**Cordless pool cleaning robot: product brief**

**Who it is for**
- Owners of small and medium private pools with flat floors, who want the floor vacuumed without a mains cable or a hose.
- They put the robot in, leave it, and lift it out from the pool's edge.

**What it must do**
- Clean a flat floor of 40 m² on one charge, and run for 75 minutes.
- Find its own way back from walls. The owner can adapt its path to round or rectangular pools by hand.
- Hold at least 2 litres of dirt, and keep back grains of 0.2 mm and larger.
- Show from outside how full it is, and be emptied without tools.
- Stop by itself when out of the water.

**Limits**
- Size: within 400 × 400 mm, and 210 mm high.
- Mass: at most 3.5 kg, dry and empty.
- Rating: 7.4 V, 27 W.
- Lifting: it comes out full of water, and its lifting point must carry 140 N.

**Environment**
- Chlorinated or salted water of 10 to 35 °C, down to 2.5 m; sun and sand.
- Protection IP68.

**Must fit**
- Our present charger: 8.4 V, 1.3 A. Its keyed plug fits a socket of 15 × 9 mm and meets two contacts, 2 mm across and 8 mm apart.

**Volume**
- 40,000 a year.

**Shop and suppliers**
- We assemble and test in house. Our suppliers cover sheet metal, turning and milling, plastics and rubber moulding, casting, extrusion, cold heading, powder metal, springs, die cutting, thermoforming, circuit boards and battery packs.

---

**What the water asks for**

Moving the robot takes little force. At 0.15 m/s, with a front of about 0.045 m² and a drag coefficient of 0.8, drag is ½ × 1000 × 0.15² × 0.045 × 0.8 = 0.4 N. The hard cases are others. Hauled out with 6.3 litres inside, the robot pulls (3.16 + 6.3) × 9.81 = 93 N; half as much again for a jerk gives the brief's 140 N. At a wall, about 11.5 kg (robot, the water inside and some 2 kg carried along outside) arrive at up to 0.2 m/s, which is 0.23 J.

**One motor for suction and travel**

Driven wheels would hold a steadier speed, but they need a second motor, a reduction and more sealed shafts. I let the pump's outlet push the robot on free wheels, so one shaft crosses one wall.

The propeller has a pitch of 26 mm and turns at 60 rev/s in an annulus of about 1,460 mm². Without slip that is 137 L/min; I plan on 80, to be confirmed in a tank. Through about 1,300 mm² of spout this gives a mean of 1 m/s and 1.3 N, against 0.4 N of drag.

The motor is a brushed 550-size can with a slow winding. Its rated 0.05 N m at 3,600 rpm is 19 W at the shaft, from 27 W drawn. The propeller should need just under that torque. It sits directly on the shaft, which the motor's own bearings carry.

**A small dry pod in a flooded body**

Keeping the whole body dry would displace some 9 litres: 90 N of lift against 31 N of weight. So only the motor, cells and boards stay dry, in a pod about 92 mm across at its foot. An O-ring of 2.5 mm cord in a groove 2.0 deep closes it under six screws, and two lip seals run on the 3.175 mm shaft.

Running for 75 minutes at 27 W takes 34 Wh. Four 18650 cells of 3.0 Ah, two in series and two in parallel, hold 44 Wh and suit the 8.4 V charger. They stand round the motor. The motor's 8 W of loss would warm them, so its 3 mm aluminium plate lies against the lid's ceiling, under the water that the pump draws in.

Pod and cell holders are flame-retardant PC-ABS. Two stainless ballast plates, 100 × 40 × 5 mm each, lie low in the tray. I estimate the centre of gravity at 77 mm and that of buoyancy at 78.6 mm. That margin is thin.

**Dirt below, clean water above**

A bag or cartridge would fit, but it hides the dirt and has less face. I use a flat screen across the whole body, at 72 mm height, over a clear polycarbonate tray. Between its ribs, about 0.05 m² of mesh passes 80 L/min at under 30 mm/s.

Two mouths of 16 × 84 mm lie on opposite sides of the centre line and sweep two separate tracks. Together they take the flow at 0.5 m/s. They rise 15 mm above the tray's floor, and silicone flaps shut them when the pump stops. Four screened drains let the water out in the air.

The tray holds about 2.9 litres: some 72,000 mm² of floor by 43 mm, less pockets, mouths and ballast.

**Turning the jet instead of the robot**

A geared motor for the nozzle would need another seal, and wires to it. The pump's swirl can do the work. It can't exceed the shaft's 50 N mm, and I reckon on 30. Friction comes mostly from the water's lift, about 12 N on a washer at 4 mm radius: 12 × 0.3 × 4 = 14 N mm.

A weighted pawl in the nozzle holds it at one of two lugs. The jet raises the pawl. At a wall the pump pauses, the pawl drops, and the pump runs at 40 % for 0.8 s. Flow forces then fall to 16 %: enough to turn the nozzle past the lug, too little to lift the pawl. At full speed the pawl rises again and meets the other lug, half a turn on. Both wheels carry magnets; those in the left one pass a reed sensor, which tells the controller that the robot has stopped.

**Wheels that turn, rollers that bump**

Two 84 mm wheels carry the robot. Four supports on one plane could leave a wheel, and its sensor, idle, so the end rollers stand 1.5 mm clear of the floor. The robot rocks by 1.5/161.5, half a degree, on to the leading one. The floor strips also end 1.5 mm up to allow this. One roller's fork clicks into three places, 15° apart, so the path can be an arc one way, and is straight the other.

The rollers reach 5 mm beyond the shell and meet a wall first when the robot runs squarely into it. I estimate 350 N. With a lever of 24 mm, and heels that bear 16 mm inward on the tray, the fork's pivot is pulled with 350 × 24/16 = 525 N. Over its bored neck of 28 mm² that is 19 MPa, before bending, in acetal. The 2.9 mm screw that keeps the pivot in its boss takes the same pull.

**What 40,000 a year asks of the shapes**

This volume pays for moulds, so most pieces are moulded, with draft and even walls: 4 mm in shell and tray, 2.5 to 3 in most others.

- Shell, trim and wheel discs are ABS. Crown and nozzle are clear polycarbonate.
- Latches, forks and rollers are acetal, for spring and sliding.
- The propeller is glass-filled polypropylene.
- Tyres are moulded over their discs, and the filter frame over its mesh.
- Button boot and port plug are liquid silicone.
- The small, heavy pawl is moulded in stainless powder.
- Motor plate, ballast and cell links are stamped. Axles and contact pins are headed.

**One cable outside the pod**

Only the wheel sensor's lead leaves the pod, through a potted gland. It has a slack bend, and the sensor unclips and passes a notch in the crown's clamping plate, so the pod comes out without cutting anything. No wire ties the top to the tray or crosses the nozzle's swivel.

**Putting it together and opening it**

1. Motor, plate, lid, propeller and pump housing form one group; cells and boards go into the cup. The pod is closed and leak-tested.
2. Two TPE lips are glued into the shell's wheel openings, the crown is clamped under the deck, the nozzle screwed to it, and the pod hung below.
3. The tray gets its flaps, strips, wheels, forks and ballast.
4. The filter is laid in, the top set on, and four latches are snapped on to the shell and shut.

To empty it, the owner opens the latches, lifts off the top and takes out the filter. Six pod screws give access to the electronics.

**Check against the brief**

- Size: met, 360 over the rollers × 350 × 190 mm high.
- Mass: 3.16 kg by the model, against 3.5; to be confirmed by weighing.
- 7.4 V: met, two 3.7 V cells in series. 27 W: open until the propeller's torque is measured; above 0.05 N m its pitch must shrink.
- 75 minutes: met if 27 W holds, 4.6 Ah used of 6.0. A pack that has lost more than 23 %, through age or cold, misses it. Cells of 2.6 Ah in the same size would leave only 12 % to lose; the larger ones have a higher price and a longer charge.
- 40 m²: to be tested. Two 84 mm tracks at 0.15 m/s sweep 1.5 m² a minute, over 110 m² per charge, but the path repeats itself.
- 2 litres: there is room for about 2.9. At 2, dirt stands some 15 mm above the mouths: whether the flaps still open is to be tested.
- Grains of 0.2 mm: met at the mesh if it is ordered with openings of 0.18 mm, which the model doesn't fix yet. Missed at small bypasses, among them a notch of about 3 × 0.9 mm in the pod's soft lip, which lets air out from under the pod. A bare edge would also leave about 0.5 mm round the wheel hoods, and a plain hole up to 1 mm beside the rope: so soft lips in the shell wipe the hoods, and the hole narrows to the rope's 3.5 mm. A run with sand must show what else leaks. The notch has to stay open for the air, so I ask the buyer: may a few grains slip through there?
- Visible dirt, emptying without tools: met, by the clear tray and four hand latches.
- Path set by hand: open. At 15° the arc's radius is 161.5/tan 15° = 603 mm, so the robot may circle without meeting a wall; a smaller angle or timed reversals must be worked out.
- Return from walls: to be tested first. With a weight 14 mm long, the pawl would lift only at about 1.1 m/s on its vane, and the spout's mean is 1. At 7.8 mm its moment is 40 % of that: it lifts at 1.1 × √0.4 = 0.7 m/s, between the slow run's 0.4 and the full jet's 1. The test must show that it still drops within the pause and stays down in the slow run: a jet bunched on the vane to over 0.7/0.4 = 1.75 times the mean would lift it there too.
- Stop out of water: two probes provide for it; to be tested.
- IP68 at 2.5 m: to be tested. There the water presses the button's dome with about 0.0245 × 154 = 3.8 N: the switch must need more, or the boot be stiffer. The 3 m rope reaches the surface.
- Salt, chlorine, sand, sun, water up to 35 °C: to be tested. The ballast's 304 steel pits in salted water and must become 316. I expect the cells about 16 K above the pool, so 51 °C at worst.
- 140 N: the rope's boss sees 140/62 = 2.3 MPa under the knot. The path through deck, latches and tray is to be tested, with the robot hanging steeply since the rope is 125 mm off centre.
- Charger: 8.4 V, pins 2 mm across and 8 apart, and a mouth of 15 × 9 mm agree. The socket's key and taper must be checked against the plug.
- 40,000 a year: the processes chosen suit it; assembly, with 63 screws a robot, has still to be timed.

The other weak spots are the forks and their screws at a hard bump, which is to be tested, and the thin margin that brings the robot down on its wheels: if a prototype stays tilted, it needs heavier ballast.

design.py (build123d, millimetres) builds the pieces and their assembly, and ends with product, the parts list, where each made piece names the folder of its shop programs. Its other words: bodies: what moves as one, the first standing still; joins: how the copies of a body hold; joints: a tree, each at 0 in the pose drawn; after: joints that move first; holds_by: the pair that keeps a setting, or hand, or load; stops: copies that meet at the end of a range; rolls: how it runs on the floor; cables: drawn only; order: each copy with the way it comes from, and how far; show: about six seconds of the product at work; comes_out: pulls right out; along: threaded on before the wire is fixed; beside: lies by the product; limbs: a latch, tab or flap that bends as part of its piece; yearly: how many are made in a year; spec: the ratings, loads, sizes and flows of such a product; drives: what moves each axis. Part 1 of 3:

FILE: design.py
"""Cordless jet-driven pool floor robot. X is the way of travel, Y the wheel axis, Z up."""

import functools
import math

from build123d import *


SKIN = 4  # wall of shell and tray
WALL = 3
SMALL_WALL = 2.5
PILOT, PASSAGE, BOSS = 2.4, 3.2, 7  # holes and boss for thread-forming screws ST2.9
SMALL_PILOT, SMALL_PASSAGE = 1.8, 2.5  # the same for ST2.2
COLLAR, SQUEEZED = 5.2, 1  # diameter and height of the collars that carry a screw's load through rubber 1.2 thick

# Shell
RIM_R, JOINT_Z, RIM_TOP = 175, 72, 83
STEP_R, SHOULDER_Z, STEP_TOP = 156.5, 90.5, 107
DECK_Z, DECK_LINE_R, DECK_CROWNING = 125, 110.8, 600
ARCH_R, ARCH_ROOT_R, ARCH_OPENING_R, ARCH_BLEND = 58, 63, 53, 14
TRIM_R, TRIM_Z = (141.5, 149.3), (118.7, 113.3)  # inner and outer edge
TRIM_DEPTH, TRIM_GAP = 2.4, 1.6
TAB_ANGLES, TAB_R, TAB_WIDTH, TAB_SEAT_Z = (-42.5, -21, -14, 14, 21, 42.5), 145.2, 6, 107
SHELL_RIB_ANGLES, SHELL_RIB_R = (12, 30, 45, 57, 68, 74), 153.5  # in each quarter
ROPE_AT, ROPE_D, ROPE_BOSS_Z = (125, 21.5), 3.5, 113  # radius and angle
CABLE_HOLE_AT, CABLE_D = (87, 83.5), 3
SENSOR_Y, SENSOR_Z, SENSOR_D, SENSOR_LENGTH, SENSOR_MOUTH, SENSOR_GRIP = 135, 80, 6, 20, 5.4, 0.05  # wheel sensor

# Latches, each in its own frame with x pointing outward
LATCH_ANGLES = (45, 135, 225, 315)
LATCH_PIVOT, LATCH_BAR_D = (171, 78.5), 4
LATCH_WIDTH, LATCH_FACE, LATCH_BOTTOM, LATCH_OPEN, LATCH_SWING = 27, 176.5, 29.5, 130, 140
NOTCH_BACK, NOTCH_WIDTH = 166, 27.6
EYE_R, EYE_MOUTH, JAW_WIDTH = 2.1, 3.6, 6  # the eye snaps on to its bar
CAM_R, CAM_Y, LEAF_X, LEAF = 2.65, 11.6, (-2.6, 1.4), 1.2  # cams at the bar's ends, and the leaves that press on them
HOOK_Z, HOOK_REACH, LATCH_RIB_Y = -9.7, -3.2, 10.5
TONGUE_Z, TONGUE, TONGUE_EDGE, TONGUE_ROOT, BARB_Y, BARB_HEIGHT, BARB_PRELOAD = -33, 2.1, 1.6, -9.2, (6.5, 10), 1.3, 0.15
CATCH_Z, CATCH_THICKNESS, CATCH_END_X, CATCH_WINDOW = LATCH_PIVOT[1] + TONGUE_Z + 0.15, 3, 131.6, (167.6, LATCH_PIVOT[0])  # loop on the tray

# Air-vent flap, in the frame of the first latch
VENT_ANGLE, VENT_SPAN, VENT_R, VENT_RELIEF = 45, 39, (110.7, 140.6), 45
VENT_PIVOT, VENT_ARM_Y, VENT_SWING = (97, 114), 58, 16
VENT_BOX_R, VENT_BOX_BOTTOM, VENT_BOX_TOP, VENT_STOP_X = (108, 138), 90, 100, 111.4
VENT_SCREW_AT, VENT_SEAT_Z = (120, 16), 109
VENT_KEEPER_Y, VENT_KEEPER_Z, VENT_PIN_D = VENT_ARM_Y + 9.5, VENT_PIVOT[1] - 2.2, 4

# Crown
LOBES, LOBE_R, SKIRT_R, WEB_R, SKIRT_Z = 12, 83.5, 20.7, 85.5, 126.5
LOBE_CENTRE, LOBE_RISE, LOBE_WIDTH = (67, 118), 34.5, 30
DRUM_R, CROWN_TOP, CROWN_WALL = 67.5, 157.5, 3.5
CROWN_Z, CROWN_FLANGE = 121, 3  # the flange lies under the shell's collar
CROWN_PLATE_Z, CROWN_PLATE_INSET, OPENING_R = CROWN_Z - SMALL_WALL, 1.5, 70
CROWN_SCREW_R, CROWN_SCREW_ANGLES, CROWN_BOSS_Z = 99, (0, 120, 180, 300), 112
CROWN_KEY_ANGLE, CROWN_KEY_R, CROWN_KEY = 195, 105.3, 3  # clocks the crown, and with it the jet, to the wheels
EAR_R, EAR_Z = 59, 143

# Nozzle; its rows are (height, inset from the outline)
NOZZLE_R, SPOUT_WIDTH, SPOUT_TIP, SPOUT_BLEND = 58.5, 66, 88, 25
NOZZLE_FLOOR, NOZZLE_TOP = 162, 189
NOZZLE_ROWS = ((NOZZLE_FLOOR, 0), (174, 2.2), (181, 5.2), (NOZZLE_TOP, 13.5))
NOZZLE_SCREWS = [(50, 0, 0), (20.3, 45.7, 66), (20.3, -45.7, -66), (-57, 24.6, 90), (-57, -24.6, -90)]  # x, y and the way that the well opens
NOZZLE_BOSS_TOP = 174.5
PIVOT_D, PIVOT_Z, PIVOT_PLAY = 7, (172, 183.5), 0.2  # the nozzle's bearing in the deflector
SWIVEL_R, SWIVEL_FLANGE_R, SWIVEL_TOP, SWIVEL_SCREW_R, LABYRINTH = 37.5, 40.4, 165, 32.7, 0.75
SWIVEL_UNDER, SWIVEL_PEG_AT, SWIVEL_PEG = NOZZLE_FLOOR + 1.1, (SWIVEL_SCREW_R, 30), 3
COLLAR_Z, RIDGE_TOP = CROWN_TOP + 1.3, CROWN_TOP + 0.6  # the nozzle clears the crown however it leans on its pivot
PAWL_PIVOT, PAWL_SWING, PAWL_WIDTH, PAWL_ARM, PAWL_PIN_D = (-47, 169.5), 25, 18, 3, 3
PAWL_REST_X, PAWL_WEIGHT = -44.4, (7.8, 17, 5)  # reach, width and height
PAWL_VANE, PAWL_SHOULDER = (8, 14.5), 4.5  # width and height of the vane, and height of the plate under it

# Pump
HUB_R, SHROUD_BORE_R, SHROUD_TOP = 27.5, 25.2, 167.5
DEFLECTOR_Z, DEFLECTOR_TOP, LUG_R, LUG_SLOPE = 175, 184.5, 31.5, 6
LEGS, LEG_Z, FOOT_R, FOOT_TOP = {30: 5, 150: 5, 270: 8}, 164.6, 31, 167.2  # angles and widths: the wide one clocks the deflector
HOUSING_SCREW_R, HOUSING_SCREW_ANGLES = 40, (40, 140, 270)  # uneven, so that the pod fits one way only
IMPELLER_R, IMPELLER_Z, IMPELLER_TOP, BLADES, BLADE_SPAN, BLADE_PITCH = 24.4, 148, 163, 3, 64, 26
BLADE_CAMBER, BLADE_THICKNESS, BLADE_EDGE = 0.7, 1.4, 0.7
IMPELLER_HUB_R, IMPELLER_NOSE_Z, IMPELLER_WALL = 13, 152.5, 2

# Pod
POD_BOTTOM, POD_R, POD_JOINT, POD_TOP, POD_FLANGE_R = 26, 45.5, 110, 134, 53
POD_BORE_R, POD_LUG_R, POD_LUG_D, POD_FLANGE = 44, 56, 8.5, 4
POD_CEILING, GUSSET_Z, BAND_Z = POD_TOP - SMALL_WALL, 100, (28.8, 36)
O_RING_BORE, O_RING_CORD = 93, 2.5
GLAND_Z, GLAND_TIP = 125, 60
SOCKET_Y, SOCKET_SIZE, SOCKET_TOP, SOCKET_KEY, PIN_PITCH, PIN_D = 32, (15, 9), 36.5, (4.4, 2.4), 8, 2
SCOOP_X, SCOOP_Y, SCOOP_R = 30, 21, 42.6  # room for a finger under the plug's wings
PLUG_SIZE, WING_Z, RECESS_Z = (37, 13), (26.5, 28.5), 31.5
STRAP_SCREW_Y, STRAP_WIDTH, STRAP_CLAMP, CLAMP_SEAT = 5, 11, 3.2, 1.4
PROBES, DISH_Z = [(-30, -4), (-30, 4)], 29  # in a shallow dish
AIR_WAY, AIR_NOTCH = 6, (3, 1.2)  # the dish's air leaves by a groove to the pod's side and a notch in the band's lip
PIN_Z, PROBE_Z, PIN_TOP = RECESS_Z, POD_BOTTOM + 1, 48  # nothing stands proud of the pod's foot
PIN_COLLAR_Z, PROBE_COLLAR_Z, PIN_WELL = SOCKET_TOP + SMALL_WALL, DISH_Z + SMALL_WALL, (15, 7, 4.5)  # potting wells
BUTTON_Y, BEZEL_D, BUTTON_SEAT_Z, BUTTON_HOLE = -22, 32, 30.5, 14.6
DIRECTOR_R, DIRECTOR = 14.7, 0.4  # energy director of the bezel's weld
BOARD_Z, BOARD_R, BOARD_THICKNESS = 44.5, 40, 1.6
BOARD_SCREWS = [(sx * 24.5, sy * 26) for sx in (-1, 1) for sy in (-1, 1)]
GUARD_Y, GUARD_Z, GUARD_SIZE, GUARD_SCREWS = 29, 68, (42, 17), [(-15, 3), (15, 3)]  # protection board
CELL_D, CELL_LENGTH, CELL_X, CELL_Y, CELL_FLOOR = 18.4, 65, 29, 9.6, 58  # 18650 cells
STRIP_SIZE, TAG_Y, BRIDGE_Y, PAD_SIZE = (8, 28, 0.2), 23, (7.5, 14), (13, 4)
CELL_BUTTON, CELL_RING, THERMISTOR = (6.6, 1.2), (8, 18, 0.3), (2.5, 6)
CELL_CAP_R, CELL_CAP_WALL, CELL_CAP_SKIRT, CELL_CAP_LIFT = 41.2, 1.3, 10, 0.8
MOTOR_Z, MOTOR_D, MOTOR_LENGTH, MOTOR_SHAFT, MOTOR_BOSS, MOTOR_SCREW_X = 128.5, 35.8, 57, 3.175, 13, 12.5  # 550-size face
SHAFT_FLAT, SHAFT_END, CLIP = 2.7, 167.5, (2.3, 6, 0.6)  # groove, diameter and thickness of an E-clip DIN 6799
PLATE_R, PLATE_THICKNESS, PLATE_SCREWS = 38.5, POD_CEILING - MOTOR_Z, [(sx * 12, sy * 27) for sx in (-1, 1) for sy in (-1, 1)]
SEAL_D, SEAL_WIDTH, SEAL_Z = 10, 4, 135
SWITCH_W, SWITCH_H, SWITCH_OUT, SWITCH_STEM, SWITCH_TRAVEL, SWITCH_PINS = 8.5, 8.2, 12.5, 3.3, 2.5, (2.5, 5)

# Tray
TRAY_R, TRAY_BOTTOM, FLANGE_Z = 173.5, 25, 68.8
BAY_START, LATCH_BAY, PANEL_ANGLE, PANEL = 38, 164.5, 60, 162  # angles from X, and distances of the flat walls
WELL_R, WELL_Y = 46, 145
POST_X, SILL_Z, FLANGE_RIB_X = 108.7, 28, (68, 88)
CHIMNEY_R = 48.6
MOUTH_AT, MOUTH_SIZE, MOUTH_Z = (87, -66), (16, 84), (17, 44)
SKIRT_X, SKIRT_LENGTH, SKIRT_SEGMENTS, SKIRT_SCREWS = 13.5, 96, 8, [(6, -24), (6, 24)]  # floor strips, from the mouth's middle
SKIRT_TIP_Z = 1.5  # clear of the floor however the robot rocks
SKIRT_COLLAR_Z = TRAY_BOTTOM - 2.1  # leaves the strip's foot squeezed by a sixth
FLAP_SCREWS, FLAP_THICKNESS, FLAP_SWING = [(-13, -36), (-13, 36)], 1.2, 70  # inlet flap
DRAIN_Y, DRAIN_SIZE, DRAIN_Z, DRAIN_STUDS, DRAIN_STUD_Z = 5.5, (58, 32), 33.5, (-20, 20), 62.5
SLOT_Z, SCREEN_SIZE = DRAIN_Z + 8, (17, 52)
MESH_THICKNESS, FILTER_HEIGHT, FILTER_BORE_R, FILTER_LIP, HOOD_LEDGE = 0.5, 3.5, 49.8, 3, 1.6
FILTER_RIB_TOP, FILTER_RIB_ENDS = 16, {15: 168, 45: 152.5, 75: 144}  # angle and radius in each quarter
BALLAST_SIZE, BALLAST_Y, BALLAST_Z, BALLAST_SCREWS, BALLAST_HOLE = (100, 40, 5), 112, 31, [(-32, 0), (32, 0)], 7

# Wheels and rollers
WHEEL_R, WHEEL_WIDTH, WHEEL_FACE_Y = 42, 26, 174
DISC_R, DRUM_OUT_R, KEY_R, CAP_R = 37, 34.6, (32.3, 35), 15
TREAD_NOTCHES = 24
AXLE_D, AXLE_THREAD, AXLE_SEAT_Y, HUB_Z = 7, 5, 153, (-7, -20.7)
MAGNET_R, MAGNET_SIZE, MAGNET_SUNK = 26, (10, 5), 1
ROLLER_X, ROLLER_R, ROLLER_WIDTH, ROLLER_PIN = 161.5, 18.5, 12, (4, 20)
ROLLER_LIFT = 1.5  # the rollers stand clear of the floor, so that both main wheels always bear and the robot rocks on to one roller
ROLLER_Z = ROLLER_R + ROLLER_LIFT
ROLLER_PIN_HEAD, ROLLER_PIN_SEAT = (6.4, 1.2), 3.9
FORK_TOP, FORK_BOSS_TOP, FORK_PIVOT_D, DETENT_R, DETENT_LEAF, STEERING = 43, 50, 6.5, 23, 2, 15
FORK_FOOT_D, FORK_FOOT_HEIGHT, FORK_FOOT_FILLET, FORK_PLAY, FORK_HEEL = 11, 2.5, 0.8, 0.3, 16  # the pivot's foot and the cheeks' heels
FLOAT_AT, FLOAT_R = (40, 270), 45

HALF_TURNS = (0, 180)
SIXTHS = range(0, 360, 60)


def polar(r, angle):
    return r * math.cos(math.radians(angle)), r * math.sin(math.radians(angle))


def lean(height, draft=1.0):
    return height * math.tan(math.radians(draft))


def outline(points):
    """A sketch through corners (x, y), or (x, y, radius) where they are rounded."""
    with BuildSketch() as sketch:
        with BuildLine():
            Polyline(*[p[:2] for p in points], close=True)
        make_face()
        for x, y, *radius in points:
            if radius and radius[0] > 0:
                fillet(sketch.vertices().sort_by_distance((x, y, 0))[0], radius[0])
    return sketch.sketch


def turned(points):
    """A solid of revolution about Z through (radius, z) corners."""
    with BuildPart() as body:
        revolve(Plane.XZ * outline(points), Axis.Z)
    return body.part


def prism(points, z0, z1, draft=1.0):
    """An outline drawn from z0 to z1, up or down, narrowing by the draft on its way."""
    face = (points if isinstance(points, Sketch) else outline(points)).face()
    with BuildPart() as body:
        extrude(face if face.normal_at().Z > 0 else -face, abs(z1 - z0), taper=draft)
        if z1 < z0:
            mirror(about=Plane.XY, mode=Mode.REPLACE)
    return Pos(0, 0, z0) * body.part


def block(xs, ys, zs, draft=1.0, r=0):
    """A box between two x, two y and two z, narrowing from the first z to the second."""
    (x0, x1), (y0, y1) = sorted(xs), sorted(ys)
    return prism([(x0, y0, r), (x1, y0, r), (x1, y1, r), (x0, y1, r)], *zs, draft)


def oval(length, width):
    with BuildSketch() as sketch:
        SlotOverall(length, width)
    return sketch.sketch


def peg(d, z0, z1, draft=1.0):
    """A round boss or hole of diameter d at z0, narrowing toward z1."""
    return turned([(0, z0), (d / 2, z0), (d / 2 - lean(abs(z1 - z0), draft), z1), (0, z1)])


def pilot(mouth, floor, d=PILOT):
    """A deep cored hole for a thread-forming screw, d wide at half its depth."""
    return peg(d + lean(abs(floor - mouth), 0.6), mouth, floor, 0.6)


def tube(r0, r1, z0, z1, draft=1.0):
    """A ring-shaped wall or groove between two radii at z0, thinning toward z1."""
    thin = lean(abs(z1 - z0), draft)
    return turned([(r0, z0), (r1, z0), (r1 - thin, z1), (r0 + thin, z1)])


def wedge(span, z0, z1, draft=0.0):
    """A sector of that angle about +X."""
    return prism([(0, 0), polar(400, -span / 2), polar(400, span / 2)], z0, z1, draft)


def both(size):
    return -size / 2, size / 2


def along_x(shape):
    return Rot(0, 90, 0) * shape


def along_y(shape):
    return Rot(-90, 0, 0) * shape


def quarters(shape):
    """A feature of the first quarter, with its three mirror images."""
    other = shape.mirror(Plane.XZ)
    return [Rot(0, 0, a) * s for a in HALF_TURNS for s in (shape, other)]


def around(shape, angles):
    return [Rot(0, 0, a) * shape for a in angles]


# ---------------------------------------------------------------- shell

LOBE_ANGLES = [(k + 0.5) * 360 / LOBES for k in range(LOBES)]
CROWN_SCREWS = [polar(CROWN_SCREW_R, a) for a in CROWN_SCREW_ANGLES]


def scalloped(grow, z0, z1, draft=0.0):
    """The crown's outline, grown all round, as a disc and its twelve lobes."""
    return [peg(2 * (WEB_R + grow), z0, z1, draft), *around(Pos(LOBE_R, 0) * peg(2 * (SKIRT_R + grow), z0, z1, draft), LOBE_ANGLES)]


def under_deck(t=0.0):
    """All that lies t or more below the crowned deck."""
    centre = DECK_Z - math.sqrt(DECK_CROWNING**2 - DECK_LINE_R**2)
    radius = DECK_CROWNING - t
    with BuildPart() as body:
        with BuildSketch(Plane.XZ):
            with Locations((0, centre)):
                Circle(radius)
            with Locations((0, 60)):
                Rectangle(190, DECK_Z - t - 60, align=Align.MIN, mode=Mode.INTERSECT)
        revolve(axis=Axis.Z)
    return body.part


def trim_z(r):
    return TRIM_Z[0] + (TRIM_Z[1] - TRIM_Z[0]) * (r - TRIM_R[0]) / (TRIM_R[1] - TRIM_R[0])


@functools.cache
def shell_body(t=0.0):
    """The shell's skin, or the room that lies t inside it."""
    low = JOINT_Z - t
    sunk = 0.3 + 1.45 * t  # the wall passes under the trim's groove
    slope = (ARCH_ROOT_R - ARCH_R) / (RIM_R - STEP_R)
    arch = turned([(0, 145), (ARCH_R - t + slope * (RIM_R - 145), 145), (ARCH_R - t - slope * 5, RIM_R + 5), (0, RIM_R + 5)])
    shoulder = lambda r: (r, RIM_TOP - t + (SHOULDER_Z - RIM_TOP) * (RIM_R - r) / (RIM_R - STEP_R - 0.8))
    step = turned([(0, 65), (170, 65), (170, shoulder(170)[1] - 2.5), (*shoulder(STEP_R + 0.8 - t), 3 + t), (STEP_R - t, STEP_TOP - 0.6 * t, 1),
                   (TRIM_R[1] + 0.5, trim_z(TRIM_R[1] + 0.5) - sunk), (120, trim_z(120) - sunk), (0, trim_z(120) - sunk)])
    with BuildPart() as body:
        # shoulder, with the wheel arches blended into it
        add(turned([(0, 60), (200, 60), shoulder(200), shoulder(140), (0, shoulder(140)[1])]))
        add(around(Pos(0, 0, WHEEL_R) * along_y(arch), HALF_TURNS))
        fillet(body.edges().filter_by(GeomType.BSPLINE), ARCH_BLEND + t)
        add(step & under_deck(t))
        add(peg(2 * (RIM_R - t), low, 140, 1.5), mode=Mode.INTERSECT)
        # opening for the crown, with a collar under the deck
        add(scalloped(0.6 + 0.75 * t, 130, CROWN_Z if t else CROWN_Z - 2, 1.5), mode=Mode.SUBTRACT)
        if t:
            add(around(block((NOTCH_BACK - 0.9 * t, 190), both(NOTCH_WIDTH + 1.9 * t), (93, low - 1)), LATCH_ANGLES), mode=Mode.SUBTRACT)
    return body.part


def latch_notch(z):
    """The notch for a latch, from the height of its bar to z."""
    spread = lean(abs(z - LATCH_PIVOT[1]))
    return block((NOTCH_BACK - spread, 200), both(NOTCH_WIDTH + 2 * spread), (z, LATCH_PIVOT[1]))


def latch_bar():
    """A hinge bar with a cam at each end, whose two flats hold the latch shut and open."""
    with BuildPart() as cam:
        add(along_y(peg(2 * CAM_R, CAM_Y, NOTCH_WIDTH / 2 + 1, 0)))
        add([Rot(0, -turn, 0) * block((-4, 4), (0, 20), (-EYE_R, -4), 0) for turn in (0, LATCH_OPEN)], mode=Mode.SUBTRACT)
    return along_y(peg(LATCH_BAR_D, *both(NOTCH_WIDTH + 2), 0)) + cam.part + cam.part.mirror(Plane.XZ)


def rope_hole():
    """Wide above, where the rope bends, with a neck below that fits it closely and keeps grains out."""
    return Pos(*polar(*ROPE_AT)) * (peg(ROPE_D + 1.5, 126, ROPE_BOSS_Z + 3) + peg(ROPE_D + 0.15, ROPE_BOSS_Z + 4, ROPE_BOSS_Z))


def wheel_opening():
    return Pos(0, 0, WHEEL_R) * along_y(peg(2 * ARCH_OPENING_R, 160, 230, 0))


def tab_slots():
    slot = block((TAB_R - 0.25, TAB_R + 2.4), both(TAB_WIDTH + 0.9), (TAB_SEAT_Z - 1, 116))
    return around(slot, [q + a for q in range(0, 360, 90) for a in TAB_ANGLES])


def vent_shape(gap=0.0):
    """The opening for the vent flap, with its bevelled seat; with a gap, the flap itself."""
    r0, r1 = VENT_R[0] + 4.4 * gap, VENT_R[1] - gap
    with BuildPart() as body:
        add(turned([(r0 - 0.2, 130), (r0, 124.4), (r0 + 3.7, 121.4), (r0 + 4.4, 113), (138, 113), (r1, 117.8 - gap), (r1 + 0.3, 130)]))
        add(wedge(VENT_SPAN - 2.4 * gap, 131, 112, 1.5), mode=Mode.INTERSECT)
    return body.part


def make_shell():
    pivot_x, pivot_z = VENT_PIVOT
    with BuildPart() as shell:
        add(shell_body())
        add(shell_body(SKIN), mode=Mode.SUBTRACT)
        add(around(wheel_opening(), HALF_TURNS), mode=Mode.SUBTRACT)
        # the line round the flat of the deck
        add(turned([(DECK_LINE_R - 0.9, DECK_Z + 0.3), (DECK_LINE_R - 0.35, DECK_Z - 0.35), (DECK_LINE_R + 0.2, DECK_Z + 0.3)]), mode=Mode.SUBTRACT)
        # ribs that stiffen the rim and hold the filter down
        rib = block((SHELL_RIB_R, RIM_R - 2), both(2.2), (100, JOINT_Z + FILTER_HEIGHT + 0.05), 0.6) & shell_body(SKIN / 2)
        add(around(rib, [h + s * a for h in HALF_TURNS for s in (-1, 1) for a in SHELL_RIB_ANGLES]))
        # latch notches with their hinge bars
        add(around(latch_notch(100), LATCH_ANGLES) + around(latch_notch(JOINT_Z - 2), LATCH_ANGLES), mode=Mode.SUBTRACT)
        add(around(Pos(LATCH_PIVOT[0], 0, LATCH_PIVOT[1]) * latch_bar(), LATCH_ANGLES))
        # four grooves for the trim, with ledges and slots for its tabs
        r0, r1 = TRIM_R[0] - 0.2, TRIM_R[1] + 0.2
        groove = turned([(r0, trim_z(r0) - TRIM_DEPTH), (r1, trim_z(r1) - TRIM_DEPTH), (r1 + 0.2, 122), (r0 - 0.2, 122)])
        groove &= Pos(TRIM_GAP / 2 * math.sqrt(2) - 0.3, 0) * wedge(90, 100, 130)
        add(around(groove, range(0, 360, 90)), mode=Mode.SUBTRACT)
        ledge = block((TAB_R - 2.4, TAB_R + 0.5), both(TAB_WIDTH + 0.4), (113, TAB_SEAT_Z))
        add(around(ledge, [q + a for q in range(0, 360, 90) for a in TAB_ANGLES]))
        add(tab_slots(), mode=Mode.SUBTRACT)
        # bosses for the crown's plate, and the crown's key
        with Locations(*CROWN_SCREWS):
            add(peg(BOSS + 0.3, 125, CROWN_BOSS_Z))
            add(pilot(CROWN_BOSS_Z, 122.5), mode=Mode.SUBTRACT)
        add(Rot(0, 0, CROWN_KEY_ANGLE) * block((CROWN_KEY_R, CROWN_KEY_R + 4), both(CROWN_KEY), (CROWN_Z + 1, CROWN_PLATE_Z)))
        # the rope's hole, in a boss with a rib that takes the knot's pull to the deck's edge
        with BuildPart(mode=Mode.PRIVATE) as eye:
            add(Pos(ROPE_AT[0], 0) * peg(ROPE_D + 6.5, DECK_Z, ROPE_BOSS_Z))
            add(block((ROPE_AT[0], TRIM_R[0] - 1), both(2.4), (DECK_Z, ROPE_BOSS_Z + 0.5)))
            add(shell_body(SKIN / 2), mode=Mode.INTERSECT)
        add(Rot(0, 0, ROPE_AT[1]) * eye.part)
        add(rope_hole(), mode=Mode.SUBTRACT)
        # vent opening, and two open bearings for the flap, each with a boss for its keeper
        add(Rot(0, 0, VENT_ANGLE) * vent_shape(), mode=Mode.SUBTRACT)
        for side in (-1, 1):
            bearing = block((pivot_x - 4.2, pivot_x + 4.2), (side * (VENT_ARM_Y + 1.8), side * (VENT_ARM_Y + 4.4)), (122.5, VENT_KEEPER_Z))
            across = side * VENT_ARM_Y, side * (VENT_KEEPER_Y - 3)
            seat = along_y(peg(VENT_PIN_D + 0.4, *across, 0)) + block(both(VENT_PIN_D + 0.4), across, (0, -3), 0)
            with Locations(Rot(0, 0, VENT_ANGLE)):
                add(bearing)
                add(Pos(pivot_x, side * VENT_KEEPER_Y) * peg(BOSS, 122, VENT_KEEPER_Z))
                add(Pos(pivot_x, 0, pivot_z) * seat, mode=Mode.SUBTRACT)
                add(Pos(pivot_x, side * VENT_KEEPER_Y) * pilot(VENT_KEEPER_Z, 121.2), mode=Mode.SUBTRACT)
        # slit sheath into which the wheel sensor snaps, up against the end of a rib
        with BuildPart(mode=Mode.PRIVATE) as sheath:
            add(peg(SENSOR_D + 3.6, 122, SENSOR_Z + 4, 0.55))
            add(peg(SENSOR_D + 0.35, SENSOR_Z + 3, 114, 0.5), mode=Mode.SUBTRACT)
            add([block(both(1.4), (SENSOR_D / 2 - reach, SENSOR_D / 2 + 0.5), (114.5, end), 0) for reach, end in ((SENSOR_GRIP, SENSOR_Z + 5), (1, SENSOR_Z + SENSOR_LENGTH))])
            add(block(both(SENSOR_MOUTH + 0.2), (-8, 0), (SENSOR_Z + 3, 114), 0.5), mode=Mode.SUBTRACT)
        add(Pos(0, SENSOR_Y) * sheath.part & shell_body(SKIN / 2))
    return shell.part


def make_hood_lip():
    """Lines the shell's wheel opening at +y. Its thin blade, drawn free, wipes the tray's wheel hood and keeps grains out."""
    height, hood = 25, WELL_R + SKIN
    layer = lambda r0, r1: turned([(r0, JOINT_Z), (r1, JOINT_Z), (r1 - lean(height, 1.5), JOINT_Z + height), (r0 - lean(height, 1.5), JOINT_Z + height)])
    ring = lambda r0, r1: Pos(0, 0, WHEEL_R) * along_y(tube(r0, r1, 150, 190, 0))
    with BuildPart() as lip:
        add(layer(RIM_R - SKIN, RIM_R - 0.5) & ring(ARCH_OPENING_R - 1.2, ARCH_OPENING_R))
        add(layer(RIM_R - 3.2, RIM_R - 2.4) & ring(hood - 0.3, ARCH_OPENING_R - 0.6))
    return lip.part


def make_trim():
    r0, r1 = TRIM_R
    tab = [(TAB_R, 115.5), (TAB_R, TAB_SEAT_Z - 0.05), (TAB_R - 0.85, TAB_SEAT_Z - 0.05), (TAB_R - 0.85, TAB_SEAT_Z - 0.6), (TAB_R + 0.3, TAB_SEAT_Z - 3), (TAB_R + 1.25, TAB_SEAT_Z - 3), (TAB_R + 1.45, 114)]
    with BuildPart() as trim:
        add(turned([(r0, trim_z(r0) - TRIM_DEPTH), (r1, trim_z(r1) - TRIM_DEPTH), (r1, trim_z(r1), 0.5), (r0, trim_z(r0), 0.4)]))
        add(Pos(TRIM_GAP / 2 * math.sqrt(2), 0) * wedge(90, 100, 130), mode=Mode.INTERSECT)
        add(around(along_y(prism([(x, -z) for x, z in tab], *both(TAB_WIDTH + 1), 0)) & block((140, 150), both(TAB_WIDTH), (116, 100), 0.6), TAB_ANGLES))
    return trim.part


def vent_box_sides(t=0.0):
    return block((0, 200), both(2 * VENT_ARM_Y + 3 - 2 * t), (VENT_PIVOT[1], VENT_BOX_BOTTOM - 1), 0.7)


def vent_box_shape(t=0.0):
    (r0, r1), top = VENT_BOX_R, VENT_BOX_TOP
    with BuildPart() as body:
        add(turned([(r0 + t, top + t), (r0 + t + 0.2, VENT_BOX_BOTTOM + t, 2.5 - t), (r1 - t - 1.2, VENT_BOX_BOTTOM + t, 2.5 - t), (r1 - t, top + t)]))
        add(vent_box_sides(t), mode=Mode.INTERSECT)
    return body.part


VENT_SCREWS = [polar(VENT_SCREW_AT[0], s * VENT_SCREW_AT[1]) for s in (-1, 1)]


def make_vent_flap():
    with BuildPart() as flap:
        add(vent_shape(0.25) & under_deck())
        add(under_deck(SMALL_WALL), mode=Mode.SUBTRACT)
        # the sides are bevelled underneath, since the corners swing inward over the narrowing opening
        middle = sum(VENT_R) / 2
        edge = DECK_Z + math.sqrt(DECK_CROWNING**2 - middle**2) - math.sqrt(DECK_CROWNING**2 - DECK_LINE_R**2) - 0.8
        along_edge = Rot(0, 0, VENT_SPAN / 2 - 0.35) * Pos(middle, 0, edge) * Rot(0, math.degrees(math.asin(middle / DECK_CROWNING)), 0)
        bevel = along_edge * Rot(-VENT_RELIEF, 0, 0) * block((-25, 25), (0, 5), (3, -8), 0)
        add([bevel, bevel.mirror(Plane.XZ)], mode=Mode.SUBTRACT)
        # finger tab on the outer edge
        add(block((136.4, 138.8), both(16), (118, 127), 1.5))
        fillet(flap.edges().filter_by_position(Axis.Z, 126.99, 127.01).filter_by_position(Axis.X, 135, 140), 0.8)
        # two bosses that reach down to the float box
        with Locations(*VENT_SCREWS):
            add(peg(BOSS - 0.2, 122, VENT_SEAT_Z))
            add(pilot(VENT_SEAT_Z, 119.5), mode=Mode.SUBTRACT)
    return flap.part


def make_vent_box():
    pivot_x, pivot_z = VENT_PIVOT
    with BuildPart() as box:
        add(vent_box_shape())
        add(vent_box_shape(2), mode=Mode.SUBTRACT)
        for side in (-1, 1):  # ears with trunnions; their tips stop the flap under the deck
            add(block((pivot_x - 2.6, VENT_STOP_X), (side * (VENT_ARM_Y - 1.6), side * 70), (VENT_BOX_BOTTOM + 1.5, pivot_z), 0.6) & vent_box_sides())
            add(Pos(pivot_x, 0, pivot_z) * along_y(peg(VENT_PIN_D, side * (VENT_ARM_Y - 1), side * (VENT_KEEPER_Y - 3.25), 0)))
        with Locations(*VENT_SCREWS):
            add(peg(10.6, VENT_BOX_BOTTOM + 1, VENT_SEAT_Z))
            add(peg(7, VENT_BOX_BOTTOM, VENT_SEAT_Z - 2), mode=Mode.SUBTRACT)
            add(peg(PASSAGE, VENT_BOX_BOTTOM, VENT_SEAT_Z, 0), mode=Mode.SUBTRACT)
    return box.part


VENT_FOAM = [(113, -24, 1), (131, -24, 1), (131, 24, 1), (113, 24, 1)]


def make_vent_foam():
    with BuildPart() as foam:
        extrude(outline(VENT_FOAM), 8)
    return foam.part


def across(points, ys):
    """An outline through (x, z) corners, drawn along Y."""
    return along_y(prism([(x, -z, *radius) for x, z, *radius in points], *ys, 0))


def make_latch():
    """About its hinge bar, hanging shut. The eye snaps on to the bar, and two leaves on the bar's cams hold it shut, or open at 130 degrees.
    A stiff hook carries the tray's flange just outside the bar, so that the load shuts it. Near the tip a springy tongue clicks into
    the tray's loop, and lets go over a ramp of 45 degrees at about 8 N."""
    x, z = LATCH_PIVOT
    face, back, bottom, half = LATCH_FACE - x, LATCH_FACE - x - SMALL_WALL, LATCH_BOTTOM - z, LATCH_WIDTH / 2
    under, ribs = TONGUE_Z - TONGUE, both(2 * LATCH_RIB_Y + 1.5)
    plate = [(face, 1.5, 1), (1, 4), (0, 0), (back, 0), (back, bottom + 2.6), (face - 1.1, bottom), (face, bottom, 0.5)]
    mouth = [(0, EYE_MOUTH / 2), (-1.6, EYE_MOUTH / 2), (-5, 3), (-5, -3), (-1.6, -EYE_MOUTH / 2), (0, -EYE_MOUTH / 2)]
    hook = [(back + 1, HOOK_Z), (HOOK_REACH, HOOK_Z - 0.65), (HOOK_REACH, HOOK_Z - 2.6), (back + 1, HOOK_Z - 3)]
    gusset = [(back + 0.5, HOOK_Z - 2), (HOOK_REACH, HOOK_Z - 2), (HOOK_REACH, HOOK_Z - 2.6), (back + 0.5, TONGUE_Z + 4)]
    ramp = lambda top: [(back + 0.5, top), (HOOK_REACH, top - 0.1), (HOOK_REACH, under - 3), (face - 1.1, bottom)]
    foot = CATCH_WINDOW[1] - x + 0.15 + BARB_PRELOAD
    barb = [(foot, TONGUE_Z), (foot - BARB_HEIGHT, TONGUE_Z + BARB_HEIGHT), (foot - BARB_HEIGHT - 0.4, TONGUE_Z + BARB_HEIGHT), (HOOK_REACH, TONGUE_Z)]
    rib = lambda points, y, width=1.5: across(points, (y - 2, y + 2)) & Pos(0, y) * along_x(block((0, 60), both(width), (face, HOOK_REACH - 1), 0.6))
    with BuildPart() as latch:
        # the eye: a load-bearing upper jaw, and a short springy lower one
        add(along_y(peg(8.4, -half, half, 0)) & block((-5, 5), (-half, half), (0, 5), 0))
        add(across(plate, (-half, half)))
        add(along_y(peg(2 * (EYE_R + LEAF), *both(JAW_WIDTH), 0)))
        add([along_y(peg(2 * EYE_R, -half, half, 0)), across(mouth, (-half, half))], mode=Mode.SUBTRACT)
        for side in (-1, 1):  # room for the cams
            ends = side * (CAM_Y - 0.4), side * half
            add([along_y(peg(2 * CAM_R + 0.4, *ends, 0)), block((-5, 0), ends, both(2 * CAM_R + 0.4), 0)], mode=Mode.SUBTRACT)
        add(block(LEAF_X, (-half, half), (-EYE_R, -EYE_R - LEAF), 0))
        add(across(hook, ribs))
        # ribs behind the finger plate; their ramps ride over the flange if the top is set on with the latch hanging
        for y in (-LATCH_RIB_Y, 0, LATCH_RIB_Y):
            add([rib(gusset, y), rib(ramp(under - 1.8), y)])
        add(along_x(block((1.8 - under, 3.3 - under), ribs, (back + 0.5, HOOK_REACH + 0.5))))
        # the tongue on its root
        add(block((HOOK_REACH, back + 0.5), (ribs[0], TONGUE_ROOT), (TONGUE_Z, under - 2.5), 0))
        add(block((HOOK_REACH, TONGUE_EDGE), (TONGUE_ROOT, BARB_Y[1]), (TONGUE_Z, under), 0))
        add(across(barb, BARB_Y))
    return latch.part


# ---------------------------------------------------------------- crown and nozzle


@functools.cache
def crown_body(t=0.0):
    """The crown's skin, or the room that lies t inside it."""
    low, half = CROWN_Z - t, LOBE_WIDTH / 2 - t
    with BuildPart() as dome:  # a lens standing on edge, of which the upper outer quarter shows
        with BuildSketch(Plane.XZ):
            with BuildLine():
                ThreePointArc((LOBE_RISE - t - half * 0.94, half), (LOBE_RISE - t, 0), (LOBE_RISE - t - half * 0.94, -half))
                Polyline((LOBE_RISE - t - half * 0.94, -half), (0, -half - 1.5), (0, half + 1.5), (LOBE_RISE - t - half * 0.94, half))
            make_face()
        revolve(axis=Axis.Z)
    lobe = Pos(LOBE_CENTRE[0], 0, LOBE_CENTRE[1]) * along_y(Rot(0, 0, 90) * dome.part) & block((58, 110), (-20, 20), (SKIRT_Z + 0.3 - t, 160), 0)
    lobe += Pos(LOBE_R, 0) * turned([(0, low), (SKIRT_R - t, low), (SKIRT_R - 0.15 - t, SKIRT_Z - 0.5 * t), (11 - t, SKIRT_Z + 8 - 0.5 * t), (0, SKIRT_Z + 8 - 0.5 * t)])
    with BuildPart() as body:
        add(turned([(0, low), (WEB_R - t, low), (WEB_R - 0.15 - t, SKIRT_Z + 0.4 - 0.8 * t), (DRUM_R + 0.7 - t, 131 - 0.8 * t), (DRUM_R - t, CROWN_TOP - t, 1.2), (0, CROWN_TOP - t)]))
        add(around(lobe, LOBE_ANGLES))
    return body.part


SWIVEL_SCREWS = [polar(SWIVEL_SCREW_R, a) for a in (90, 210, 330)]


def make_crown():
    ceiling = CROWN_TOP - CROWN_WALL
    with BuildPart() as crown:
        add(crown_body())
        add(scalloped(CROWN_FLANGE, CROWN_Z, CROWN_PLATE_Z))
        add(crown_body(CROWN_WALL), mode=Mode.SUBTRACT)
        add(Rot(0, 0, CROWN_KEY_ANGLE) * block((CROWN_KEY_R - 0.3, CROWN_KEY_R + 5), both(CROWN_KEY + 0.5), (CROWN_PLATE_Z, CROWN_Z)), mode=Mode.SUBTRACT)
        add(tube(NOZZLE_R + 1, NOZZLE_R + 3, CROWN_TOP - 0.5, RIDGE_TOP))  # labyrinth ridge under the nozzle
        add(peg(2 * HUB_R + 0.7, 150, 160, 0), mode=Mode.SUBTRACT)
        with PolarLocations(EAR_R, 6):  # bosses for the pump housing's ears
            add(peg(BOSS + 0.2, ceiling + 0.5, EAR_Z + SMALL_WALL))
            add(block((2, 7), both(2), (ceiling + 0.5, EAR_Z + SMALL_WALL + 1)))
            add(pilot(EAR_Z, ceiling), mode=Mode.SUBTRACT)
        add(around(block((EAR_R - 6, DRUM_R - 2), both(2), (ceiling + 0.5, EAR_Z + 4)), range(30, 360, 60)))  # ribs between the other lobes
        with Locations(*SWIVEL_SCREWS):
            add(peg(SMALL_PASSAGE, 150, 160, 0), mode=Mode.SUBTRACT)
        add(Pos(*polar(*SWIVEL_PEG_AT)) * peg(SWIVEL_PEG + 0.1, 150, 160, 0), mode=Mode.SUBTRACT)
    return crown.part


def make_crown_plate():
    """Clamps the crown's flange under the deck. One of its notches passes the sensor and its cable."""
    top, under, seat = CROWN_PLATE_Z, CROWN_PLATE_Z - WALL, CROWN_BOSS_Z - SMALL_WALL
    notch = Pos(*polar(*CABLE_HOLE_AT)) * Rot(0, 0, 150) * Pos(4, 0) * prism(oval(SENSOR_D + 8.6, SENSOR_D + 0.6), top, under, 0)
    with BuildPart() as plate:
        add(scalloped(-CROWN_PLATE_INSET, top, under))
        add(around(block((OPENING_R + 6, CROWN_SCREW_R + 1), both(25), (top, under), 0, r=4), CROWN_SCREW_ANGLES))
        add([peg(2 * OPENING_R, top, under, 0), *around(notch, (0, 60))], mode=Mode.SUBTRACT)
        with Locations(*CROWN_SCREWS):
            add(peg(BOSS + 5.8, top, seat - 2.6))
            add(peg(BOSS + 0.6, top, CROWN_BOSS_Z), mode=Mode.SUBTRACT)
            add(peg(PASSAGE, seat, CROWN_BOSS_Z, 0) + peg(6.8, seat - 2.6, seat), mode=Mode.SUBTRACT)
    return plate.part


def nozzle_body(rows, tip=100):
    """A loft through the nozzle's keyhole outline at (height, inset) rows, its spout running out to x = -tip."""
    blend_y = SPOUT_WIDTH / 2 + SPOUT_BLEND
    blend_x = -math.sqrt((NOZZLE_R + SPOUT_BLEND) ** 2 - blend_y**2)
    meet = math.degrees(math.atan2(blend_y, blend_x))
    with BuildPart() as body:
        for z, inset in rows:
            r, half = NOZZLE_R - inset, SPOUT_WIDTH / 2 - inset
            with BuildSketch(Plane.XY.offset(z)):
                with BuildLine():
                    ThreePointArc(polar(r, -meet), (r, 0), polar(r, meet))
                    RadiusArc(polar(r, meet), (blend_x, half), SPOUT_BLEND + inset)
                    Polyline((blend_x, half), (-tip, half), (-tip, -half), (blend_x, -half))
                    RadiusArc((blend_x, -half), polar(r, -meet), SPOUT_BLEND + inset)
                make_face()
        loft(ruled=True)
    return body.part


def nozzle_room(t, tip=110):
    (z0, d0), (z1, d1), (z2, d2), (z3, d3) = NOZZLE_ROWS
    return nozzle_body([(z0 - 1, d0 + t - 0.18), (z1 - 0.25 * t, d1 + 0.97 * t), (z2 - 0.55 * t, d2 + 0.85 * t), (z3 - t, d3 + 0.4 * t)], tip)


def screw_well():
    """A well for a screw's head, open toward +x."""
    return Pos(6, 0) * prism(oval(19.4, 7.4), NOZZLE_TOP + 2, NOZZLE_BOSS_TOP + SMALL_WALL)


def make_nozzle_top():
    ceiling = NOZZLE_TOP - SMALL_WALL
    skin = nozzle_body(NOZZLE_ROWS)
    places = [Pos(x, y) * Rot(0, 0, way) for x, y, way in NOZZLE_SCREWS]
    with BuildPart() as top:
        add(skin)
        add(nozzle_room(SMALL_WALL), mode=Mode.SUBTRACT)
        add(peg(2 * SPOUT_TIP, NOZZLE_FLOOR, 195, 2), mode=Mode.INTERSECT)
        for place in places:
            add(place * Pos(6, 0) * prism(oval(23.6, 11.6), NOZZLE_TOP, NOZZLE_BOSS_TOP) & nozzle_room(SMALL_WALL / 2))
        with Locations(*places):
            add(screw_well(), mode=Mode.SUBTRACT)
            add(peg(PASSAGE, NOZZLE_BOSS_TOP - 1, NOZZLE_TOP, 0), mode=Mode.SUBTRACT)
        for r in (68, 77):  # ribs across the spout
            add(tube(r - 0.9, r + 0.9, NOZZLE_TOP - 0.5, NOZZLE_TOP + 1, 10) & block((-90, -50), both(37), (180, 195), 0))
        # the pivot, which carries the whole nozzle on a small radius, its guard ring, and the ring round the deflector's edge
        add(peg(PIVOT_D + 2.7, ceiling + 0.5, PIVOT_Z[1]))
        add(peg(PIVOT_D, PIVOT_Z[1], PIVOT_Z[0] - PIVOT_PLAY, 0.55))
        add(pilot(PIVOT_Z[0] - PIVOT_PLAY, PIVOT_Z[1] - 2), mode=Mode.SUBTRACT)
        add(peg(4.6, NOZZLE_TOP, PIVOT_Z[1] + 0.5), mode=Mode.SUBTRACT)
        add(tube(10.6, 12.2, ceiling + 0.5, DEFLECTOR_TOP - 1.2))
        add(tube(HUB_R + 0.8, HUB_R + 2.4, ceiling + 0.5, DEFLECTOR_TOP - 0.6))
        # vanes on which the swirl drags the nozzle round
        add(around(block((LUG_R + 1.5, 43), both(1.8), (ceiling + 0.5, 177)), (-110, 110)))
        # fingers that close the pawl's bearings
        for side in (-1, 1):
            add(Pos(PAWL_PIVOT[0], side * (PAWL_WIDTH / 2 + 1.9)) * block(both(6), both(2.8), (ceiling + 0.5, PAWL_PIVOT[1] + 1.75)))
    return top.part


def make_nozzle_base():
    floor, pivot_z = NOZZLE_FLOOR, PAWL_PIVOT[1]
    with BuildPart() as base:
        add(nozzle_body([(floor - SMALL_WALL, 0.3), (floor, 0)]))
        add(nozzle_body([(floor, 2.8), (floor + 6, 3.95)]) - nozzle_body([(floor, 5.6), (floor + 6, 5.45)], 110))  # tongue inside the top
        add(turned([(0, floor - 3), (SPOUT_TIP - 0.1, floor - 3), (SPOUT_TIP, floor), (SPOUT_TIP - 0.3, floor + 7), (0, floor + 7)]), mode=Mode.INTERSECT)
        add(peg(2 * SWIVEL_R + 6, floor - 1, COLLAR_Z))  # collar of the labyrinth
        add(peg(2 * (SWIVEL_R + LABYRINTH), floor + 1, CROWN_TOP, 0.5), mode=Mode.SUBTRACT)
        with Locations(*[(x, y) for x, y, _ in NOZZLE_SCREWS]):
            add(peg(BOSS - 0.3, floor, NOZZLE_BOSS_TOP))
            add(pilot(NOZZLE_BOSS_TOP, floor + 0.3), mode=Mode.SUBTRACT)
        # open bearings for the pawl, and the rib that stops it both ways
        for side in (-1, 1):
            add(Pos(PAWL_PIVOT[0], side * (PAWL_WIDTH / 2 + 1.9)) * block(both(7.2), both(3.2), (floor, pivot_z + 1.7)))
        with Locations((PAWL_PIVOT[0], 0, pivot_z)):
            add(along_y(peg(PAWL_PIN_D + 0.3, -14, 14, 0)) + block(both(PAWL_PIN_D + 0.3), (-14, 14), (0, 2), 0), mode=Mode.SUBTRACT)
        add(block((PAWL_REST_X - 0.05, PAWL_REST_X + 2), both(8), (floor, pivot_z - PAWL_ARM / 2), 0.6))
    return base.part


def make_swivel_ring():
    """Carries the deflector. The nozzle runs clear of it, and meets it only under a knock or a pull."""
    bore, under = HUB_R + 0.3, SWIVEL_UNDER
    with BuildPart() as ring:
        add(turned([(bore + 0.1, CROWN_TOP), (bore + 2, CROWN_TOP), (bore + 2.1, under + 0.3), (SWIVEL_R - 2.1, under + 0.3), (SWIVEL_R - 2, CROWN_TOP), (SWIVEL_R - 0.1, CROWN_TOP),
                    (SWIVEL_R, under), (SWIVEL_FLANGE_R, under), (SWIVEL_FLANGE_R - 0.1, SWIVEL_TOP, 0.6), (bore, SWIVEL_TOP)]))
        with Locations(*SWIVEL_SCREWS):
            add(peg(6.4, under + 1, CROWN_TOP))
            add(pilot(CROWN_TOP, SWIVEL_TOP, SMALL_PILOT), mode=Mode.SUBTRACT)
        add(Pos(*polar(*SWIVEL_PEG_AT)) * peg(SWIVEL_PEG + 0.1, under + 1, CROWN_TOP - WALL, 0.6))  # clocks it on the crown
        for angle, width in LEGS.items():  # sockets of the deflector's feet
            with Locations(Rot(0, 0, angle)):
                add(block((bore + 0.2, FOOT_R + 1.6), both(width + 3), (SWIVEL_TOP - 0.3, FOOT_TOP - 0.5)))
                add(block((HUB_R - 1, FOOT_R + 0.15), both(width + 0.1), (FOOT_TOP, LEG_Z)), mode=Mode.SUBTRACT)
    return ring.part


def make_pawl():
    """About its pivot. The jet tips the vane outward, which lifts the toe into the path of the deflector's lugs; the steel weight holds it down
    under water up to about 70 % of the pump's speed."""
    swing, toe = math.radians(PAWL_SWING), -PAWL_PIVOT[0] - HUB_R - 0.7
    heel = (PAWL_REST_X - PAWL_PIVOT[0]) / math.sin(swing)
    with BuildPart() as pawl:
        for width, height in ((PAWL_WIDTH, PAWL_SHOULDER), PAWL_VANE):
            add(along_x(block((-height, heel), both(width), (0, -PAWL_PIN_D / 2), 0, r=1.5)))
        add(along_y(peg(PAWL_PIN_D, *both(PAWL_WIDTH + 7), 0)))
        for reach, width, height in ((toe, PAWL_ARM, PAWL_ARM), PAWL_WEIGHT):
            add(along_x(block((PAWL_ARM / 2 - height - 0.025, PAWL_ARM / 2 + 0.025), both(width), (0, reach), 0.6)))
    return pawl.part


# ---------------------------------------------------------------- pump


def leg_notches():
    return [Rot(0, 0, angle) * block((23, 30), both(width + 0.8), (SHROUD_TOP, LEG_Z - 0.4), 0) for angle, width in LEGS.items()]


HOUSING_SCREWS = [polar(HOUSING_SCREW_R, a) for a in HOUSING_SCREW_ANGLES]


def make_pump_housing():
    top = EAR_Z + SMALL_WALL
    with BuildPart() as housing:
        add(turned([(48, EAR_Z), (48, top), (36, top, 3), (HUB_R + 0.1, 151, 3), (HUB_R - 0.1, SHROUD_TOP), (SHROUD_BORE_R - 0.1, SHROUD_TOP), (SHROUD_BORE_R + 0.1, 149.6, 5), (35, EAR_Z, 5)]))
        with BuildSketch(Plane.XY.offset(EAR_Z)):
            with PolarLocations(0, 6):
                add(outline([(45, -14), (EAR_R + 6.5, 0, 4), (45, 14)]))
        extrude(amount=SMALL_WALL)
        with PolarLocations(EAR_R, 6):
            add(peg(PASSAGE, EAR_Z, top, 0), mode=Mode.SUBTRACT)
        with Locations(*HOUSING_SCREWS):
            add(peg(PASSAGE, EAR_Z - 1, top + 1, 0), mode=Mode.SUBTRACT)
        add(leg_notches(), mode=Mode.SUBTRACT)
    return housing.part

def leg_rooms(inner):
    """The sectors in which the deflector's legs stand, from the radius inner outward."""
    return [Rot(0, 0, angle) * block((inner, FOOT_R + 2), both(width), (DEFLECTOR_Z, LEG_Z), 0.6) for angle, width in LEGS.items()]


def lug_relief():
    """The face of a lug leans over the pawl's toe, which so falls clear of it as soon as the jet slackens."""
    y, top = PAWL_ARM / 2 - 0.5, DEFLECTOR_TOP - 2
    face = [(y - 2, DEFLECTOR_Z), (y + lean(top - DEFLECTOR_Z, LUG_SLOPE), DEFLECTOR_Z), (y, top), (y - 2, top)]
    return along_x(prism([(-z, y) for y, z in face], HUB_R - 1, LUG_R + 1, 0))


def make_deflector():
    """Turns the jet outward, bears the nozzle's pivot, and stops the pawl every half turn."""
    z0, z1, (low, high) = DEFLECTOR_Z, DEFLECTOR_TOP, PIVOT_Z
    lug = block((HUB_R - 1.5, LUG_R), (PAWL_ARM / 2 - 0.7, PAWL_ARM / 2 + 2.6), (z0, z1 - 2)) - lug_relief()
    with BuildPart() as cap:
        add(turned([(0, low), (5.7, low, 0.8), (5.9, z0 + 2.5), (15, z1 - 4.2), (15.2, z1 - 2.5), (SHROUD_BORE_R - 0.2, z1 - 2.5), (SHROUD_BORE_R, z0), (HUB_R, z0),
                    (HUB_R - 0.2, z1, 1.2), (12.9, z1), (12.8, z1 - 2.1), (5.7, z0 + 5), (5.6, high), (0, high)]))
        add(peg(PIVOT_D + PIVOT_PLAY, high, low, 0.55), mode=Mode.SUBTRACT)
        leg = turned([(SHROUD_BORE_R, z0), (HUB_R, z0), (HUB_R + 0.1, FOOT_TOP), (FOOT_R - 0.05, FOOT_TOP), (FOOT_R, LEG_Z), (SHROUD_BORE_R + 0.15, LEG_Z)])
        add([leg & room for room in leg_rooms(20)])
        add(around(lug, HALF_TURNS))
    return cap.part


def blade(floor=None, wider=0.0):
    """A twisted, cambered blade that thins toward both edges; with a floor, the room from its middle surface down to that height."""
    middle, rise = IMPELLER_TOP - 5.5, BLADE_PITCH * BLADE_SPAN / 720
    root, tip = IMPELLER_HUB_R - 2.6, IMPELLER_R + 1
    with BuildPart() as body:
        for r in (root, (root + tip) / 2, tip):
            half = r * math.tan(math.radians(BLADE_SPAN / 2)) + wider
            rows = (-half, middle - rise, BLADE_EDGE), (0, middle - BLADE_CAMBER, BLADE_THICKNESS), (half, middle + rise, BLADE_EDGE)
            arc = lambda side: [(y, z + side * t / 2 * math.hypot(1, rise / half)) for y, z, t in rows]
            with BuildSketch(Plane.YZ.offset(r)):
                with BuildLine():
                    if floor is None:
                        for top, bottom in zip(arc(1)[::2], arc(-1)[::2]):
                            Line(top, bottom)
                        ThreePointArc(*arc(1))
                        ThreePointArc(*arc(-1))
                    else:
                        ThreePointArc(*arc(0))
                        Polyline(arc(0)[-1], (half, floor), (-half, floor), arc(0)[0])
                make_face()
        loft()
    return body.part


def shaft_section(play=0.0):
    with BuildSketch() as section:
        Circle(MOTOR_SHAFT / 2 + play)
        with Locations((SHAFT_FLAT - MOTOR_SHAFT / 2 + play, 0)):
            Rectangle(2, 6, align=(Align.MIN, Align.CENTER), mode=Mode.SUBTRACT)
    return section.sketch


def make_impeller():
    """A left-hand propeller, which lifts the water when it turns anticlockwise seen from above. Its wide, hollow hub keeps the water from running back at the centre."""
    hub, inside = IMPELLER_HUB_R, IMPELLER_HUB_R - IMPELLER_WALL
    with BuildPart() as impeller:
        add(around(blade().mirror(Plane.XZ) & peg(2 * IMPELLER_R, 140, IMPELLER_TOP, 0), range(0, 360, 360 // BLADES)))
        add(turned([(0, IMPELLER_Z), (4, IMPELLER_Z), (hub, IMPELLER_NOSE_Z, 2), (hub - 0.12, IMPELLER_TOP), (0, IMPELLER_TOP)]))
        add(turned([(5.48, IMPELLER_TOP), (5.6, IMPELLER_Z + 3.2, 0.6), (inside - 0.12, IMPELLER_NOSE_Z + 1.3, 1), (inside, IMPELLER_TOP)]), mode=Mode.SUBTRACT)
        add(prism(shaft_section(0.16), IMPELLER_TOP, IMPELLER_Z, 0.55), mode=Mode.SUBTRACT)
    return impeller.part


# ---------------------------------------------------------------- pod

LUG_ANGLES = range(30, 360, 60)
PIN_PLACES = [(s * PIN_PITCH / 2, SOCKET_Y) for s in (-1, 1)]
PIN_WELLS = [Pos(0, SOCKET_Y, PIN_COLLAR_Z), Pos(PROBES[0][0], 0, PROBE_COLLAR_Z) * Rot(0, 0, 90)]


def socket_shape(*rows):
    """The charging socket, keyed by a V in one long side, through rows of (height, growth)."""
    width, depth = SOCKET_KEY
    with BuildPart() as body:
        for z, grow in rows:
            x, y, key = SOCKET_SIZE[0] / 2 + grow, SOCKET_SIZE[1] / 2 + grow, width / 2 - 0.4 * grow
            with BuildSketch(Plane.XY.offset(z)):
                add(outline([(-x, -y, 1), (x, -y, 1), (x, y, 1), (key, y, 0.5), (0, y - depth + 0.4 * grow, 0.8), (-key, y, 0.5), (-x, y, 1)]))
        loft(ruled=True)
    return Pos(0, SOCKET_Y) * body.part


def pod_recesses(t=0.0):
    """What is sunk into the pod's bottom; with t, the pads that stand over it inside."""
    low, sloped = POD_BOTTOM - 1, 1.15 * t
    socket = Pos(0, SOCKET_Y) * block(both(SOCKET_SIZE[0] + 2 * t), both(SOCKET_SIZE[1] + 2 * t), (low, SOCKET_TOP + t), r=1 + t) if t else socket_shape((RECESS_Z, 0), (SOCKET_TOP, -0.1))
    return [
        block(both(2 * (SCOOP_X + sloped)), (SCOOP_Y - sloped, 60), (low, RECESS_Z + t), 25, r=5 + t) & peg(2 * (SCOOP_R + t), low, SOCKET_TOP, 1.5),
        socket,
        block(both(STRAP_WIDTH + 2 + 2 * t), (STRAP_SCREW_Y - 7.5 - t, SOCKET_Y), (low, RECESS_Z + t), 2),
        Pos(0, BUTTON_Y) * peg(BEZEL_D + 0.4 + 2 * t, low, BUTTON_SEAT_Z + t),
        Pos(PROBES[0][0], 0) * Rot(0, 0, 90) * prism(oval(20 + 3 * t, 12 + 3 * t), low, DISH_Z + t, 35),
        block((-POD_FLANGE_R, PROBES[0][0]), both(AIR_WAY + 2 * t), (low, DISH_Z + t), 5),
    ]


def pin_well():
    return prism(oval(*PIN_WELL[:2]), PIN_WELL[2], 0)


def pod_room(t=WALL):
    with BuildPart() as room:
        add(turned([(0, POD_BOTTOM + t), (POD_R - t, POD_BOTTOM + t, 1), (POD_BORE_R + WALL - t, POD_JOINT), (0, POD_JOINT)]))
        add(pod_recesses(t * SMALL_WALL / WALL), mode=Mode.SUBTRACT)
    return room.part


def make_pod_cup():
    under, groove = POD_JOINT - POD_FLANGE, (O_RING_BORE + O_RING_CORD) / 2
    with BuildPart() as cup:
        foot = [(0, POD_BOTTOM), (POD_R + 0.6, POD_BOTTOM, 1.5), (POD_R + 0.6, BAND_Z[0] - 0.6), (POD_R + 0.05, BAND_Z[0])]  # its bead keeps the band on
        add(turned(foot + [(POD_BORE_R + WALL, under, 1), (POD_FLANGE_R - 0.1, under), (POD_FLANGE_R, POD_JOINT), (0, POD_JOINT)]))
        add(around(Pos(POD_LUG_R - 2, 0) * prism(oval(POD_LUG_D + 4, POD_LUG_D), POD_JOINT, under), LUG_ANGLES))
        add(around(block((44, POD_FLANGE_R - 0.5), both(2), (under + 0.5, GUSSET_Z)), range(10, 360, 20)))  # gussets, which also hold the filter's hub down
        add(pod_room(), mode=Mode.SUBTRACT)
        add(pod_recesses(), mode=Mode.SUBTRACT)
        add(tube(groove - 1.7, groove + 1.7, POD_JOINT, POD_JOINT - 0.8 * O_RING_CORD, 3), mode=Mode.SUBTRACT)  # seat of an O-ring 93 x 2.5
        with PolarLocations(POD_LUG_R, 6, LUG_ANGLES[0]):
            add(peg(PASSAGE, under, POD_JOINT, 0), mode=Mode.SUBTRACT)
        for x, y in BOARD_SCREWS:
            floor = RECESS_Z + SMALL_WALL if y > 0 else POD_BOTTOM + WALL
            with Locations((x, y)):
                add(peg(BOSS + 0.3, floor - 1, BOARD_Z))
                add(pilot(BOARD_Z, floor + 0.3), mode=Mode.SUBTRACT)
        with Locations(*PIN_WELLS):
            add(prism(oval(PIN_WELL[0] + 3.6, PIN_WELL[1] + 3.6), -2, PIN_WELL[2]))
            add(pin_well(), mode=Mode.SUBTRACT)
        with Locations((0, STRAP_SCREW_Y)):
            add(peg(BOSS + 0.3, RECESS_Z + 1, RECESS_Z + 10))
            add(pilot(RECESS_Z, RECESS_Z + 8), mode=Mode.SUBTRACT)
        with Locations(*PIN_PLACES, *PROBES):
            add(peg(PIN_D + 0.15, DISH_Z, PIN_COLLAR_Z, 0), mode=Mode.SUBTRACT)
        add(Pos(0, BUTTON_Y) * peg(BUTTON_HOLE, BUTTON_SEAT_Z, BUTTON_SEAT_Z + 3, 0), mode=Mode.SUBTRACT)
    return cup.part


def lid_room(t=WALL):
    return turned([(0, POD_JOINT - 4), (44.8 - t, POD_JOINT - 4), (44.4 - t, POD_TOP - t * SMALL_WALL / WALL, 5 - t), (0, POD_TOP - t * SMALL_WALL / WALL)])


def gland_bore():
    return Pos(0, 0, GLAND_Z) * along_y(peg(CABLE_D + 1.3, GLAND_TIP + 20, 40, 0.6))
